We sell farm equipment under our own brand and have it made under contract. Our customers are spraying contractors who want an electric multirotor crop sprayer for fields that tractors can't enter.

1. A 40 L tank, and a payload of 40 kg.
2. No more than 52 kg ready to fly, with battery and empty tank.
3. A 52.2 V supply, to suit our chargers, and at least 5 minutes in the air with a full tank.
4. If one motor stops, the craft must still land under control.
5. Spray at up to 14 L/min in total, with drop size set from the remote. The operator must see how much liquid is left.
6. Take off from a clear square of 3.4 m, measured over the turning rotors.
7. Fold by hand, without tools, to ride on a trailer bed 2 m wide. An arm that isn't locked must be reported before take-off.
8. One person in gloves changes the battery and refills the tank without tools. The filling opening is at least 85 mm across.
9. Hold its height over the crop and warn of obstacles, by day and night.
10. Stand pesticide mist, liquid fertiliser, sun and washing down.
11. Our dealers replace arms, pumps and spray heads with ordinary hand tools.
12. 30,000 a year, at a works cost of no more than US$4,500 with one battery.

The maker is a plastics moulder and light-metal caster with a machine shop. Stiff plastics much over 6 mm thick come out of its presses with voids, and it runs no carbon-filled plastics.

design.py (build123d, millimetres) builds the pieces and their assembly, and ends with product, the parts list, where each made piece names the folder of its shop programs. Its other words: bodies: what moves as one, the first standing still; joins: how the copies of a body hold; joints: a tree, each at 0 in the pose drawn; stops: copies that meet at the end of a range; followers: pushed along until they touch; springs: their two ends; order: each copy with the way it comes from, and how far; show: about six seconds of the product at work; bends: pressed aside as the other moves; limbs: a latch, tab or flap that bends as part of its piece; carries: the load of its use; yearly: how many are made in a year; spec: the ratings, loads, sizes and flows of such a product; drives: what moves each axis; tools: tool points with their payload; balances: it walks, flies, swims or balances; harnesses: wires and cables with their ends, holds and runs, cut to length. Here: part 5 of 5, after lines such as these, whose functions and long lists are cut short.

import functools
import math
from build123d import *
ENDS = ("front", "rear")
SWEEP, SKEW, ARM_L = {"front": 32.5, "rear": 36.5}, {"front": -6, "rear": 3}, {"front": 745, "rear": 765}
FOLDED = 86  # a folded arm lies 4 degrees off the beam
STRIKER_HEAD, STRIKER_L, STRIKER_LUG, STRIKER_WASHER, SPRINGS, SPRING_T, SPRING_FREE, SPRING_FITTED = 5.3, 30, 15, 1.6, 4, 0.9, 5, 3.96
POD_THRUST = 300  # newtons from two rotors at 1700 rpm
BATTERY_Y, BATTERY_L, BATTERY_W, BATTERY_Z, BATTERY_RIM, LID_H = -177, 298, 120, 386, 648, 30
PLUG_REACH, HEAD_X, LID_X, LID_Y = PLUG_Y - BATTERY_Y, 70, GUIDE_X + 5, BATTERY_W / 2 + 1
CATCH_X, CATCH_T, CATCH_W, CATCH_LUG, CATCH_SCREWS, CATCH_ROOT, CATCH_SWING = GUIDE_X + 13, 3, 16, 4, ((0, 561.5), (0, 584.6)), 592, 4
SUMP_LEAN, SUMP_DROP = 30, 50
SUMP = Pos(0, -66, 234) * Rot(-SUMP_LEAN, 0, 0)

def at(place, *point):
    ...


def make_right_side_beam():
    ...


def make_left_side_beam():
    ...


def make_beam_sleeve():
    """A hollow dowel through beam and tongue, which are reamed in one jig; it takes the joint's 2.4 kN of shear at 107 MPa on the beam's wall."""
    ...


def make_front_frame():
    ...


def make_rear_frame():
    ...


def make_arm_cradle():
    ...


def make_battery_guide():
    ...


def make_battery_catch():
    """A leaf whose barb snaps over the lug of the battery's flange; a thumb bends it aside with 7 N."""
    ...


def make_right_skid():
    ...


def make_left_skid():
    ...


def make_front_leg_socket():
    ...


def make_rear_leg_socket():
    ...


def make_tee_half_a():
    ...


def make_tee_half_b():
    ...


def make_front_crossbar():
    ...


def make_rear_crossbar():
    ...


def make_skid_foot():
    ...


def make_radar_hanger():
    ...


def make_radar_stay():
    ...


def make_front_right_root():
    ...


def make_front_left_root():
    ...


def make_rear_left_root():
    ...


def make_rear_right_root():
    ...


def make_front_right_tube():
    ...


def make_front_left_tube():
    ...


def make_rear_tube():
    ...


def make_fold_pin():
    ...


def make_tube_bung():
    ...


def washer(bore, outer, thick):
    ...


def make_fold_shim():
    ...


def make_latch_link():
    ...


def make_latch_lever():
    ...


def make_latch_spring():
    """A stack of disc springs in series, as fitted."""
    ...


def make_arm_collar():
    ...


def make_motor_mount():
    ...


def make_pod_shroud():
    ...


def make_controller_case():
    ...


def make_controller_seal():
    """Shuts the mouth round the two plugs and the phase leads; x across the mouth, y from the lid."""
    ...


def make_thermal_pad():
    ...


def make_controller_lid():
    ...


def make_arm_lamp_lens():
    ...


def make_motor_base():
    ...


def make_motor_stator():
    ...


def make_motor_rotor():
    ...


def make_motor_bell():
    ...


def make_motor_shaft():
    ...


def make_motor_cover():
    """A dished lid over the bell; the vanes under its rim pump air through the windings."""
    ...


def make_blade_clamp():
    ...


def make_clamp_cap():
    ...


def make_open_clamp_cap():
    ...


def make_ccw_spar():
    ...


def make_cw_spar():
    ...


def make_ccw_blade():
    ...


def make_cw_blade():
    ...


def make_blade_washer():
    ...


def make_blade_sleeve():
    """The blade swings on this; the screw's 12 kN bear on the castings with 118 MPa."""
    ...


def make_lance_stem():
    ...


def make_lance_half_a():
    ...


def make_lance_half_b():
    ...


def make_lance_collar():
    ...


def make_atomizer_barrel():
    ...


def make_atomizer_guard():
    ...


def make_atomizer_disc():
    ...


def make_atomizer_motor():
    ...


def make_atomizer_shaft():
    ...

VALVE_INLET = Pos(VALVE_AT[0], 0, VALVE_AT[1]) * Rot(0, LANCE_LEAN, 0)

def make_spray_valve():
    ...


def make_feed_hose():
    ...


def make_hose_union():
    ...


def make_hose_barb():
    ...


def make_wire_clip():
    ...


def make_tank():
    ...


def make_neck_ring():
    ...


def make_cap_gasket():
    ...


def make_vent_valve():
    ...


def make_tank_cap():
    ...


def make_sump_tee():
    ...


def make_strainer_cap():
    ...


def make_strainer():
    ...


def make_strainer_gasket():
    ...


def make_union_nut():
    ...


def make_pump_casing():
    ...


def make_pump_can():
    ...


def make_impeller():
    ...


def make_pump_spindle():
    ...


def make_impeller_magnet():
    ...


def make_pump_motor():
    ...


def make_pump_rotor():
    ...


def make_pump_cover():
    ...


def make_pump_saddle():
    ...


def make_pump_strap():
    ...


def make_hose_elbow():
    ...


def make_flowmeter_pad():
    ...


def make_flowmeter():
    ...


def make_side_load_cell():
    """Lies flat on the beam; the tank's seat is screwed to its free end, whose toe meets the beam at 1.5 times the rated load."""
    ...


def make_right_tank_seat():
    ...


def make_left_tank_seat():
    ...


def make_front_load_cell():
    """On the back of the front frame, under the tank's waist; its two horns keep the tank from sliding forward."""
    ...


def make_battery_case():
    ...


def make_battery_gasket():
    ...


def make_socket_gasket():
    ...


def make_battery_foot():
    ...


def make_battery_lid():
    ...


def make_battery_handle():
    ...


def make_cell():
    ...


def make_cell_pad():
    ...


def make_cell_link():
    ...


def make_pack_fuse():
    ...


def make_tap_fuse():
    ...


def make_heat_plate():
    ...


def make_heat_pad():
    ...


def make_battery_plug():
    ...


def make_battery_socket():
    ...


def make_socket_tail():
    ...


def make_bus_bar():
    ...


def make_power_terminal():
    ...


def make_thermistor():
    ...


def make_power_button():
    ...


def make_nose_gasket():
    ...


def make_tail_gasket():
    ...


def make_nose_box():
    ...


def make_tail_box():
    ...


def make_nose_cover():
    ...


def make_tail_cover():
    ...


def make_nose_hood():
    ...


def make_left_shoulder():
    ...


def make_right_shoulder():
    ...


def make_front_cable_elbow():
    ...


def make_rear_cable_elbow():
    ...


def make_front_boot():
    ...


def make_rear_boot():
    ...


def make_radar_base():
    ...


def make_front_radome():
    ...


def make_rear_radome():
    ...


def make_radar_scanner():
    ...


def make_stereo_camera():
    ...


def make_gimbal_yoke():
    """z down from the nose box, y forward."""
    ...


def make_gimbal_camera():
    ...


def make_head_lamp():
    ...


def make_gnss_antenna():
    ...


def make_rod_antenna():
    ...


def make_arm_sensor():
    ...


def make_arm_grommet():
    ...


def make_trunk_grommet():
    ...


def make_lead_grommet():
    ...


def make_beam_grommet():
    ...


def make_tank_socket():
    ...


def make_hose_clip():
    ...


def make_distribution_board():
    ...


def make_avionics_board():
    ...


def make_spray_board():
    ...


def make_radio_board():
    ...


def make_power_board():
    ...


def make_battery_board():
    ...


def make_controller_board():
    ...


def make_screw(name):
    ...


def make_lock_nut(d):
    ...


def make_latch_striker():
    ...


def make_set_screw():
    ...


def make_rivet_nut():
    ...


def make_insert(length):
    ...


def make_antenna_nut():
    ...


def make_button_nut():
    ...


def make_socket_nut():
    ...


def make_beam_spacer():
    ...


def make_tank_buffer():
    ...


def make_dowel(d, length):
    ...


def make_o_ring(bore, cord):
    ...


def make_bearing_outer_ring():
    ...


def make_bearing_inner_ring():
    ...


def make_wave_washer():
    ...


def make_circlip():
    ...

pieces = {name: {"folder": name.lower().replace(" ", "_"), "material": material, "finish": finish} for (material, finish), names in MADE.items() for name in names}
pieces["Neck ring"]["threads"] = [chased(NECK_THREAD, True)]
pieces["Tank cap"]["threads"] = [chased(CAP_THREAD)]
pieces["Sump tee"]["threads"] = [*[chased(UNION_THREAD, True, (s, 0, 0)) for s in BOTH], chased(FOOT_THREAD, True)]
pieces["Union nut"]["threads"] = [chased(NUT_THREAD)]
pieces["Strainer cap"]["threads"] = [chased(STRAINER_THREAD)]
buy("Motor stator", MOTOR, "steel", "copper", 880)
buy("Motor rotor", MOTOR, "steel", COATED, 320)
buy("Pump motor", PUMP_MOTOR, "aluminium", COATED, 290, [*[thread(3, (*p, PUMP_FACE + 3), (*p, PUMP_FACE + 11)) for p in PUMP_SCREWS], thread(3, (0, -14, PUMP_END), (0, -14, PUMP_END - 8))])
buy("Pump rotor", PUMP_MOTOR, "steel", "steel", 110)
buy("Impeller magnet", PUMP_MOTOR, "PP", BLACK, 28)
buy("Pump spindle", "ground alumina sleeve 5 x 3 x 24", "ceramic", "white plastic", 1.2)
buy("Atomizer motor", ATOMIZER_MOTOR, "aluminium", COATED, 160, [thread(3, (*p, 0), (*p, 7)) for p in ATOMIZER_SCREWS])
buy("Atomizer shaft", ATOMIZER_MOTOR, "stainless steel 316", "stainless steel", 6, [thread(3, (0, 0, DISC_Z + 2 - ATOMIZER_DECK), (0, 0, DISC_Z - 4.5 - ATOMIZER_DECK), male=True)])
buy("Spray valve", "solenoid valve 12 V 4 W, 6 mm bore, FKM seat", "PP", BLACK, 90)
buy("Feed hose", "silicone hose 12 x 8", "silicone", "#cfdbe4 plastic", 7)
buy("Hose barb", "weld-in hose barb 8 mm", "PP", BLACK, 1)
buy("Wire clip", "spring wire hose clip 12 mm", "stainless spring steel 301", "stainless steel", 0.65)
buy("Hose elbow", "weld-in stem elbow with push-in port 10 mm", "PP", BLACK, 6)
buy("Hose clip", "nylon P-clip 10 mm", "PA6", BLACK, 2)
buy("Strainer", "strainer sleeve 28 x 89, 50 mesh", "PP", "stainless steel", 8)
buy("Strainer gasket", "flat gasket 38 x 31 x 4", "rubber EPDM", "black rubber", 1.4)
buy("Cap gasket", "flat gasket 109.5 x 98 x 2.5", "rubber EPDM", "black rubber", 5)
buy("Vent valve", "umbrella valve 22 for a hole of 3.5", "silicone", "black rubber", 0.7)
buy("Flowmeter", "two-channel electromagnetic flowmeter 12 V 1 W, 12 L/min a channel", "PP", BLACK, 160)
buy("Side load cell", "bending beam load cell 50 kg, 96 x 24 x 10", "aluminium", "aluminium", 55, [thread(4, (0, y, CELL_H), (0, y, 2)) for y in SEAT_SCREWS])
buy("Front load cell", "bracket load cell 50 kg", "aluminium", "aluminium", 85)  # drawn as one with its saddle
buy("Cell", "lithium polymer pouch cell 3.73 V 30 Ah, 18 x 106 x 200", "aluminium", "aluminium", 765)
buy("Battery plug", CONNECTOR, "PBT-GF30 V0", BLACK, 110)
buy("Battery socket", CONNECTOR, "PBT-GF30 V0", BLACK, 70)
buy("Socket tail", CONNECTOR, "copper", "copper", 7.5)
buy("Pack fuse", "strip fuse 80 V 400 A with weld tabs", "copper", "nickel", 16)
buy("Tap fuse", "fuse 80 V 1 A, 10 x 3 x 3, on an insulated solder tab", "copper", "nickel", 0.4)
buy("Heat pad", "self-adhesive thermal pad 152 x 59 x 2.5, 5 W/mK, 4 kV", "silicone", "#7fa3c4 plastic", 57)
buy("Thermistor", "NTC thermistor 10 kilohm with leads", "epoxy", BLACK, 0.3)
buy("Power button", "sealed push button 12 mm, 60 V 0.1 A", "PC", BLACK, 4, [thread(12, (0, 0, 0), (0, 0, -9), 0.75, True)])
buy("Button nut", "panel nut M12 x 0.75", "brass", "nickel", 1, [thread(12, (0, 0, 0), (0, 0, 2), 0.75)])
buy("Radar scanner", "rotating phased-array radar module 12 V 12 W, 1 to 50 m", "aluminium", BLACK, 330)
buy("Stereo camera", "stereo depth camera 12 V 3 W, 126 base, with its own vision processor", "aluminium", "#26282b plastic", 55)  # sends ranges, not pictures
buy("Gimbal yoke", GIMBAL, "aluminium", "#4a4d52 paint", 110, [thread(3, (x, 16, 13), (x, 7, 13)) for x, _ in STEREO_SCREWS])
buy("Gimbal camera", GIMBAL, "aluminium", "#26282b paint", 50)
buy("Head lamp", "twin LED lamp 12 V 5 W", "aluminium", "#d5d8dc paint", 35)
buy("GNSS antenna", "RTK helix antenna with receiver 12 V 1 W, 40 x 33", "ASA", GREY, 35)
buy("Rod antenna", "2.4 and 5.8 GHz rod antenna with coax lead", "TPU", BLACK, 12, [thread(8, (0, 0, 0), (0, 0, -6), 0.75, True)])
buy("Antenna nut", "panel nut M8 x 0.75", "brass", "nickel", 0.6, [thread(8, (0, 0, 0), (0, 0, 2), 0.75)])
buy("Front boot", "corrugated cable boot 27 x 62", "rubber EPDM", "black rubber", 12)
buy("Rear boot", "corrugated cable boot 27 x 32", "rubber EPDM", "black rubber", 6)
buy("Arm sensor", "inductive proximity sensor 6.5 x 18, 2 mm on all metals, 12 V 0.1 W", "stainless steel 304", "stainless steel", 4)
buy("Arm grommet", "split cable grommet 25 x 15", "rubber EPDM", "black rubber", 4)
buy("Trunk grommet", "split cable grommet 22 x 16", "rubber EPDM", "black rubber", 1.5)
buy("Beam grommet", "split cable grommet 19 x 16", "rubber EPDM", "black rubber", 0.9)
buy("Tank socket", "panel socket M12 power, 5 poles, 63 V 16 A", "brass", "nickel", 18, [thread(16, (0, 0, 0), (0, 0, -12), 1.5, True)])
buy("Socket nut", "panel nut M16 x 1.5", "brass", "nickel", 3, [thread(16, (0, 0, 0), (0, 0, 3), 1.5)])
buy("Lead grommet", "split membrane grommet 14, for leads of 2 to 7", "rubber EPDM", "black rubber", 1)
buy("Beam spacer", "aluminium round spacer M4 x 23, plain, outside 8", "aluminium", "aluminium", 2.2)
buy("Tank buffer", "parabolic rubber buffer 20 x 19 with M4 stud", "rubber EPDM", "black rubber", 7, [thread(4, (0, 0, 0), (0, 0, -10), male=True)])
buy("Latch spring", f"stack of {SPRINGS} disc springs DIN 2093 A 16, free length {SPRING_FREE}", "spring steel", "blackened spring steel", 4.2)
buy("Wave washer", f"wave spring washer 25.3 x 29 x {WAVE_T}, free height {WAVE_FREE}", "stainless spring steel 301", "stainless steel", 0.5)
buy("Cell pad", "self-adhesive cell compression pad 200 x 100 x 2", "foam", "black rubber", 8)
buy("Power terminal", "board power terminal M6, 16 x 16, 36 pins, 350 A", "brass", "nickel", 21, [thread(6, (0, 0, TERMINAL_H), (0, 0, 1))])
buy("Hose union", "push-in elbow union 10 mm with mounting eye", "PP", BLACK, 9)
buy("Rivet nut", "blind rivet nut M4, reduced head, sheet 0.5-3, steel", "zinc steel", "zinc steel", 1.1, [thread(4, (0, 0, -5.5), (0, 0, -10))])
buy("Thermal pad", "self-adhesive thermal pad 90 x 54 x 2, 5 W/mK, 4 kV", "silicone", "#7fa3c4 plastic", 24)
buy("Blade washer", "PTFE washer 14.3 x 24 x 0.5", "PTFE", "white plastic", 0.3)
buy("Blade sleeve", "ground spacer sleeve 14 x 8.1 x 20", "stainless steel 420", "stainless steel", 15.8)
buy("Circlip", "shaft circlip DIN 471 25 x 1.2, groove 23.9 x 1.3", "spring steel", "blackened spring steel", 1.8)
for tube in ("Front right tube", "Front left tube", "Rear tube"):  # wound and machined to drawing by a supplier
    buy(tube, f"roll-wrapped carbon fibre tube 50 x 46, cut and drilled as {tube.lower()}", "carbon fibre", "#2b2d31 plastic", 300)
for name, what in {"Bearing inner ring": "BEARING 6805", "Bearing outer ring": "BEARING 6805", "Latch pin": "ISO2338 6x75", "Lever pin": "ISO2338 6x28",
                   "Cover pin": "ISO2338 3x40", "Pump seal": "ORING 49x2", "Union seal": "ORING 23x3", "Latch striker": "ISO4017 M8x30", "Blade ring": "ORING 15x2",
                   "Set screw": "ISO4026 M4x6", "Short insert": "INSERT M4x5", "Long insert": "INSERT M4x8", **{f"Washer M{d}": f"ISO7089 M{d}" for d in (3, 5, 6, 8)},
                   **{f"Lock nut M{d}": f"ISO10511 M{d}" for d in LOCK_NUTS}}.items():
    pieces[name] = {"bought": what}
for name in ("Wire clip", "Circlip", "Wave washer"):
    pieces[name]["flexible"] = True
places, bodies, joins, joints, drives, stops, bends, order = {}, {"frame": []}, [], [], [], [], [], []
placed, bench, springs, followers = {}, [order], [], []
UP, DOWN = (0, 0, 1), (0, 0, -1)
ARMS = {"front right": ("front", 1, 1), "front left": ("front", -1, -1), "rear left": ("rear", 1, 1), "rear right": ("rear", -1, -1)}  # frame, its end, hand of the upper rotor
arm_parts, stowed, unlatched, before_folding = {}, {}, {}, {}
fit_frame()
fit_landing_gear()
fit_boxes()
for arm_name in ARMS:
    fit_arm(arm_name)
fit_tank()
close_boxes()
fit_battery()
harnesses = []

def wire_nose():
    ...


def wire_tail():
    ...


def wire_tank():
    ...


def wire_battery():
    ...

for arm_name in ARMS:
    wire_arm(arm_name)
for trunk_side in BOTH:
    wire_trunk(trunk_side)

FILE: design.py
wire_nose()
wire_tail()
wire_tank()
wire_battery()

# The liquid's way: from the tank through strainer and pump to its hose, and from the arm's hose through the valve onto the disc
flows = [{"of": "water", "bar": bar, "in": list(start), "out": list(end), "bore": 5} for k in (1, 2) for bar, start, end in (
    (0.05, at(SUMP, 0, 0, SUMP_DROP), at(placed[f"Hose elbow-{k}"], 14, 0, 21)), (2, at(placed[f"Spray valve-{k}"] * VALVE_INLET, 0, 0, 18), at(placed[f"Hose barb-{k}"], 0, 0, -10)))]

running = {f"{name} {level} rotor": hand * 1080 for name, (_, _, hand) in ARMS.items() for level in ("upper", "lower")}
spraying = {f"{side} {unit}": 2160 for side in ("left", "right") for unit in ("pump", "atomizer")}
laid_back = {joint: angle + running.get(joint, 0) for name in ARMS for joint, angle in stowed[name].items()}
show = [{"move": running | spraying | {"camera tilt": 80}, "seconds": 3.5, "steady": True},
        {"move": {joint: angle for joint, angle in laid_back.items() if joint in running}, "seconds": 0.6},
        {"move": {joint: angle for joint, angle in laid_back.items() if joint not in running} | {f"{name} lever": 70 for name in ARMS}, "seconds": 0.8},
        {"move": {f"{name} link": 20 for name in ARMS}, "seconds": 0.3},
        *[{"move": {f"{end} {side} arm": SWEEP[end] + FOLDED for side in ("left", "right")}, "seconds": 0.9} for end in ENDS]]

if __name__ == "__main__":
    def copies(name, piece):
        return [place * piece for place in places[name]]

    assembly = Compound(children=[
        *copies("Front frame", make_front_frame()),  # Front frame
        *copies("Right side beam", make_right_side_beam()),  # Right side beam
        *copies("Left side beam", make_left_side_beam()),  # Left side beam
        *copies("Beam sleeve", make_beam_sleeve()),  # Beam sleeve
        *copies("Tank buffer", make_tank_buffer()),  # Tank buffer
        *copies("Battery catch", make_battery_catch()),  # Battery catch
        *copies("Beam spacer", make_beam_spacer()),  # Beam spacer
        *copies("Rear frame", make_rear_frame()),  # Rear frame
        *copies("Washer M6", washer(6.4, 12, 1.6)),  # Washer M6
        *copies("Button screw M6x40", make_screw("ISO7380 M6x40")),  # Button screw M6x40
        *copies("Lock nut M6", make_lock_nut(6)),  # Lock nut M6
        *copies("Beam grommet", make_beam_grommet()),  # Beam grommet
        *copies("Rivet nut", make_rivet_nut()),  # Rivet nut
        *copies("Arm cradle", make_arm_cradle()),  # Arm cradle
        *copies("Button screw M4x16", make_screw("ISO7380 M4x16")),  # Button screw M4x16
        *copies("Battery guide", make_battery_guide()),  # Battery guide
        *copies("Tapping screw 4.2x38", make_screw("TAPPING 4.2x38")),  # Tapping screw 4.2x38
        *copies("Side load cell", make_side_load_cell()),  # Side load cell
        *copies("Button screw M4x20", make_screw("ISO7380 M4x20")),  # Button screw M4x20
        *copies("Right tank seat", make_right_tank_seat()),  # Right tank seat
        *copies("Button screw M4x12", make_screw("ISO7380 M4x12")),  # Button screw M4x12
        *copies("Hose clip", make_hose_clip()),  # Hose clip
        *copies("Left tank seat", make_left_tank_seat()),  # Left tank seat
        *copies("Front load cell", make_front_load_cell()),  # Front load cell
        *copies("Cap screw M4x16", make_screw("ISO4762 M4x16")),  # Cap screw M4x16
        *copies("Right skid", make_right_skid()),  # Right skid
        *copies("Skid foot", make_skid_foot()),  # Skid foot
        *copies("Cap screw M3x16", make_screw("ISO4762 M3x16")),  # Cap screw M3x16
        *copies("Lock nut M3", make_lock_nut(3)),  # Lock nut M3
        *copies("Front leg socket", make_front_leg_socket()),  # Front leg socket
        *copies("Cap screw M4x40", make_screw("ISO4762 M4x40")),  # Cap screw M4x40
        *copies("Lock nut M4", make_lock_nut(4)),  # Lock nut M4
        *copies("Rear leg socket", make_rear_leg_socket()),  # Rear leg socket
        *copies("Tee half a", make_tee_half_a()),  # Tee half a
        *copies("Front crossbar", make_front_crossbar()),  # Front crossbar
        *copies("Tee half b", make_tee_half_b()),  # Tee half b
        *copies("Cap screw M4x30", make_screw("ISO4762 M4x30")),  # Cap screw M4x30
        *copies("Rear crossbar", make_rear_crossbar()),  # Rear crossbar
        *copies("Radar stay", make_radar_stay()),  # Radar stay
        *copies("Radar hanger", make_radar_hanger()),  # Radar hanger
        *copies("Radar base", make_radar_base()),  # Radar base
        *copies("Radar scanner", make_radar_scanner()),  # Radar scanner
        *copies("Rear radome", make_rear_radome()),  # Rear radome
        *copies("Tapping screw 3.5x13", make_screw("TAPPING 3.5x13")),  # Tapping screw 3.5x13
        *copies("Left skid", make_left_skid()),  # Left skid
        *copies("Washer M5", washer(5.3, 10, 1)),  # Washer M5
        *copies("Cap screw M5x12", make_screw("ISO4762 M5x12")),  # Cap screw M5x12
        *copies("Nose box", make_nose_box()),  # Nose box
        *copies("Button screw M5x12", make_screw("ISO7380 M5x12")),  # Button screw M5x12
        *copies("Distribution board", make_distribution_board()),  # Distribution board
        *copies("Tapping screw 2.9x9.5", make_screw("TAPPING 2.9x9.5")),  # Tapping screw 2.9x9.5
        *copies("Avionics board", make_avionics_board()),  # Avionics board
        *copies("Spray board", make_spray_board()),  # Spray board
        *copies("Radio board", make_radio_board()),  # Radio board
        *copies("Arm sensor", make_arm_sensor()),  # Arm sensor
        *copies("Arm grommet", make_arm_grommet()),  # Arm grommet
        *copies("Trunk grommet", make_trunk_grommet()),  # Trunk grommet
        *copies("Front boot", make_front_boot()),  # Front boot
        *copies("Front cable elbow", make_front_cable_elbow()),  # Front cable elbow
        *copies("Cap screw M3x10", make_screw("ISO4762 M3x10")),  # Cap screw M3x10
        *copies("Tail box", make_tail_box()),  # Tail box
        *copies("Power board", make_power_board()),  # Power board
        *copies("Rear boot", make_rear_boot()),  # Rear boot
        *copies("Rear cable elbow", make_rear_cable_elbow()),  # Rear cable elbow
        *copies("Rod antenna", make_rod_antenna()),  # Rod antenna
        *copies("Antenna nut", make_antenna_nut()),  # Antenna nut
        *copies("Gimbal yoke", make_gimbal_yoke()),  # Gimbal yoke
        *copies("Gimbal camera", make_gimbal_camera()),  # Gimbal camera
        *copies("Cap screw M3x12", make_screw("ISO4762 M3x12")),  # Cap screw M3x12
        *copies("Stereo camera", make_stereo_camera()),  # Stereo camera
        *copies("Cap screw M3x20", make_screw("ISO4762 M3x20")),  # Cap screw M3x20
        *copies("Short insert", make_insert(5)),  # Short insert
        *copies("Nose hood", make_nose_hood()),  # Nose hood
        *copies("Front radome", make_front_radome()),  # Front radome
        *copies("Tapping screw 3.5x9.5", make_screw("TAPPING 3.5x9.5")),  # Tapping screw 3.5x9.5
        *copies("Button screw M4x10", make_screw("ISO7380 M4x10")),  # Button screw M4x10
        *copies("Tank socket", make_tank_socket()),  # Tank socket
        *copies("Socket nut", make_socket_nut()),  # Socket nut
        *copies("Battery socket", make_battery_socket()),  # Battery socket
        *copies("Socket tail", make_socket_tail()),  # Socket tail
        *copies("Lead grommet", make_lead_grommet()),  # Lead grommet
        *copies("Power terminal", make_power_terminal()),  # Power terminal
        *copies("Bus bar", make_bus_bar()),  # Bus bar
        *copies("Socket gasket", make_socket_gasket()),  # Socket gasket
        *copies("Nose gasket", make_nose_gasket()),  # Nose gasket
        *copies("Tail gasket", make_tail_gasket()),  # Tail gasket
        *copies("Front right root", make_front_right_root()),  # Front right root
        *copies("Front right tube", make_front_right_tube()),  # Front right tube
        *copies("Button screw M5x8", make_screw("ISO7380 M5x8")),  # Button screw M5x8
        *copies("Latch striker", make_latch_striker()),  # Latch striker
        *copies("Latch spring", make_latch_spring()),  # Latch spring
        *copies("Washer M8", washer(8.4, 16, STRIKER_WASHER)),  # Washer M8
        *copies("Lock nut M8", make_lock_nut(8)),  # Lock nut M8
        *copies("Arm collar", make_arm_collar()),  # Arm collar
        *copies("Tube bung", make_tube_bung()),  # Tube bung
        *copies("Motor mount", make_motor_mount()),  # Motor mount
        *copies("Controller case", make_controller_case()),  # Controller case
        *copies("Thermal pad", make_thermal_pad()),  # Thermal pad
        *copies("Controller board", make_controller_board()),  # Controller board
        *copies("Arm lamp lens", make_arm_lamp_lens()),  # Arm lamp lens
        *copies("Controller lid", make_controller_lid()),  # Controller lid
        *copies("Controller seal", make_controller_seal()),  # Controller seal
        *copies("Button screw M4x30", make_screw("ISO7380 M4x30")),  # Button screw M4x30
        *copies("Motor base", make_motor_base()),  # Motor base
        *copies("Bearing outer ring", make_bearing_outer_ring()),  # Bearing outer ring
        *copies("Bearing inner ring", make_bearing_inner_ring()),  # Bearing inner ring
        *copies("Motor stator", make_motor_stator()),  # Motor stator
        *copies("Motor bell", make_motor_bell()),  # Motor bell
        *copies("Motor rotor", make_motor_rotor()),  # Motor rotor
        *copies("Motor shaft", make_motor_shaft()),  # Motor shaft
        *copies("Circlip", make_circlip()),  # Circlip
        *copies("Wave washer", make_wave_washer()),  # Wave washer
        *copies("Button screw M3x6", make_screw("ISO7380 M3x6")),  # Button screw M3x6
        *copies("Blade ring", make_o_ring(15, 2)),  # Blade ring
        *copies("Motor cover", make_motor_cover()),  # Motor cover
        *copies("Blade clamp", make_blade_clamp()),  # Blade clamp
        *copies("Cap screw M4x12", make_screw("ISO4762 M4x12")),  # Cap screw M4x12
        *copies("Blade sleeve", make_blade_sleeve()),  # Blade sleeve
        *copies("Blade washer", make_blade_washer()),  # Blade washer
        *copies("CCW blade", make_ccw_blade()),  # CCW blade
        *copies("CCW spar", make_ccw_spar()),  # CCW spar
        *copies("CW spar", make_cw_spar()),  # CW spar
        *copies("Clamp cap", make_clamp_cap()),  # Clamp cap
        *copies("Button screw M8x35", make_screw("ISO7380 M8x35")),  # Button screw M8x35
        *copies("CW blade", make_cw_blade()),  # CW blade
        *copies("Pod shroud", make_pod_shroud()),  # Pod shroud
        *copies("Button screw M4x8", make_screw("ISO7380 M4x8")),  # Button screw M4x8
        *copies("Fold shim", make_fold_shim()),  # Fold shim
        *copies("Fold pin", make_fold_pin()),  # Fold pin
        *copies("Button screw M6x12", make_screw("ISO7380 M6x12")),  # Button screw M6x12
        *copies("Latch link", make_latch_link()),  # Latch link
        *copies("Latch lever", make_latch_lever()),  # Latch lever
        *copies("Lever pin", make_dowel(6, 28)),  # Lever pin
        *copies("Latch pin", make_dowel(6, 75)),  # Latch pin
        *copies("Front left root", make_front_left_root()),  # Front left root
        *copies("Front left tube", make_front_left_tube()),  # Front left tube
        *copies("Rear left root", make_rear_left_root()),  # Rear left root
        *copies("Rear tube", make_rear_tube()),  # Rear tube
        *copies("Open clamp cap", make_open_clamp_cap()),  # Open clamp cap
        *copies("Lance stem", make_lance_stem()),  # Lance stem
        *copies("Lance half b", make_lance_half_b()),  # Lance half b
        *copies("Spray valve", make_spray_valve()),  # Spray valve
        *copies("Atomizer barrel", make_atomizer_barrel()),  # Atomizer barrel
        *copies("Atomizer motor", make_atomizer_motor()),  # Atomizer motor
        *copies("Atomizer shaft", make_atomizer_shaft()),  # Atomizer shaft
        *copies("Cap screw M3x8", make_screw("ISO4762 M3x8")),  # Cap screw M3x8
        *copies("Hose barb", make_hose_barb()),  # Hose barb
        *copies("Atomizer guard", make_atomizer_guard()),  # Atomizer guard
        *copies("Tapping screw 2.2x9.5", make_screw("TAPPING 2.2x9.5")),  # Tapping screw 2.2x9.5

        *copies("Atomizer disc", make_atomizer_disc()),  # Atomizer disc
        *copies("Lance half a", make_lance_half_a()),  # Lance half a
        *copies("Tapping screw 3.5x32", make_screw("TAPPING 3.5x32")),  # Tapping screw 3.5x32
        *copies("Feed hose", make_feed_hose()),  # Feed hose
        *copies("Wire clip", make_wire_clip()),  # Wire clip
        *copies("Lance collar", make_lance_collar()),  # Lance collar
        *copies("Set screw", make_set_screw()),  # Set screw
        *copies("Hose union", make_hose_union()),  # Hose union
        *copies("Rear right root", make_rear_right_root()),  # Rear right root
        *copies("Tank", make_tank()),  # Tank
        *copies("Neck ring", make_neck_ring()),  # Neck ring
        *copies("Sump tee", make_sump_tee()),  # Sump tee
        *copies("Strainer cap", make_strainer_cap()),  # Strainer cap
        *copies("Strainer gasket", make_strainer_gasket()),  # Strainer gasket
        *copies("Strainer", make_strainer()),  # Strainer
        *copies("Flowmeter pad", make_flowmeter_pad()),  # Flowmeter pad
        *copies("Flowmeter", make_flowmeter()),  # Flowmeter
        *copies("Pump saddle", make_pump_saddle()),  # Pump saddle
        *copies("Union seal", make_o_ring(23, 3)),  # Union seal
        *copies("Union nut", make_union_nut()),  # Union nut
        *copies("Pump can", make_pump_can()),  # Pump can
        *copies("Pump spindle", make_pump_spindle()),  # Pump spindle
        *copies("Impeller", make_impeller()),  # Impeller
        *copies("Impeller magnet", make_impeller_magnet()),  # Impeller magnet
        *copies("Washer M3", washer(3.2, 7, 0.5)),  # Washer M3
        *copies("Tapping screw 2.9x32", make_screw("TAPPING 2.9x32")),  # Tapping screw 2.9x32
        *copies("Pump seal", make_o_ring(49, 2)),  # Pump seal
        *copies("Pump casing", make_pump_casing()),  # Pump casing
        *copies("Pump motor", make_pump_motor()),  # Pump motor
        *copies("Pump rotor", make_pump_rotor()),  # Pump rotor
        *copies("Hose elbow", make_hose_elbow()),  # Hose elbow
        *copies("Pump strap", make_pump_strap()),  # Pump strap
        *copies("Pump cover", make_pump_cover()),  # Pump cover
        *copies("Tank cap", make_tank_cap()),  # Tank cap
        *copies("Cap gasket", make_cap_gasket()),  # Cap gasket
        *copies("Vent valve", make_vent_valve()),  # Vent valve
        *copies("Left shoulder", make_left_shoulder()),  # Left shoulder
        *copies("GNSS antenna", make_gnss_antenna()),  # GNSS antenna
        *copies("Right shoulder", make_right_shoulder()),  # Right shoulder
        *copies("Long insert", make_insert(8)),  # Long insert
        *copies("Nose cover", make_nose_cover()),  # Nose cover
        *copies("Cover pin", make_dowel(3, 40)),  # Cover pin
        *copies("Head lamp", make_head_lamp()),  # Head lamp
        *copies("Tail cover", make_tail_cover()),  # Tail cover
        *copies("Battery case", make_battery_case()),  # Battery case
        *copies("Battery foot", make_battery_foot()),  # Battery foot
        *copies("Cell", make_cell()),  # Cell
        *copies("Cell link", make_cell_link()),  # Cell link
        *copies("Pack fuse", make_pack_fuse()),  # Pack fuse
        *copies("Tap fuse", make_tap_fuse()),  # Tap fuse
        *copies("Thermistor", make_thermistor()),  # Thermistor
        *copies("Cell pad", make_cell_pad()),  # Cell pad
        *copies("Battery gasket", make_battery_gasket()),  # Battery gasket
        *copies("Battery lid", make_battery_lid()),  # Battery lid
        *copies("Heat plate", make_heat_plate()),  # Heat plate
        *copies("Heat pad", make_heat_pad()),  # Heat pad
        *copies("Battery handle", make_battery_handle()),  # Battery handle
        *copies("Tapping screw 4.2x13", make_screw("TAPPING 4.2x13")),  # Tapping screw 4.2x13
        *copies("Power button", make_power_button()),  # Power button
        *copies("Button nut", make_button_nut()),  # Button nut
        *copies("Battery board", make_battery_board()),  # Battery board
        *copies("Battery plug", make_battery_plug()),  # Battery plug
    ])

product = {
    "name": "Coaxial crop-spraying drone, 40 L",
    "yearly": 30000,
    "pieces": pieces,
    "bodies": bodies,
    "joins": joins,
    "joints": sorted(joints, key=lambda j: (j["on"] != "frame", j["on"].endswith("rotor"))),
    "stops": stops,
    "bends": bends,
    "springs": springs,
    "followers": followers,
    "limbs": [{"name": "battery catch", "of": "Battery catch-1", "box": [[LID_X, -CATCH_W, CATCH_ROOT], [CATCH_X + 2 * CATCH_T, CATCH_W, BATTERY_RIM + 2 * LID_H]],
               "at": [CATCH_X + CATCH_T / 2, 0, CATCH_ROOT], "axis": [0, 1, 0], "range": [0, CATCH_SWING]}],
    "drives": drives,
    "tools": [{"on": "Tank-1", "at": [0, 55, 560], "payload_kg": 40}],
    "balances": True,
    "harnesses": harnesses,
    "order": order,
    "show": show,
    "carries": [{"on": ["Tank-1"], "newtons": 392}],
    "spec": {"grams": 52000, "volts": 52.2, "flows": flows, "loads": [{"on": "Motor mount-3", "newtons": POD_THRUST, "way": list(UP)}]},
}
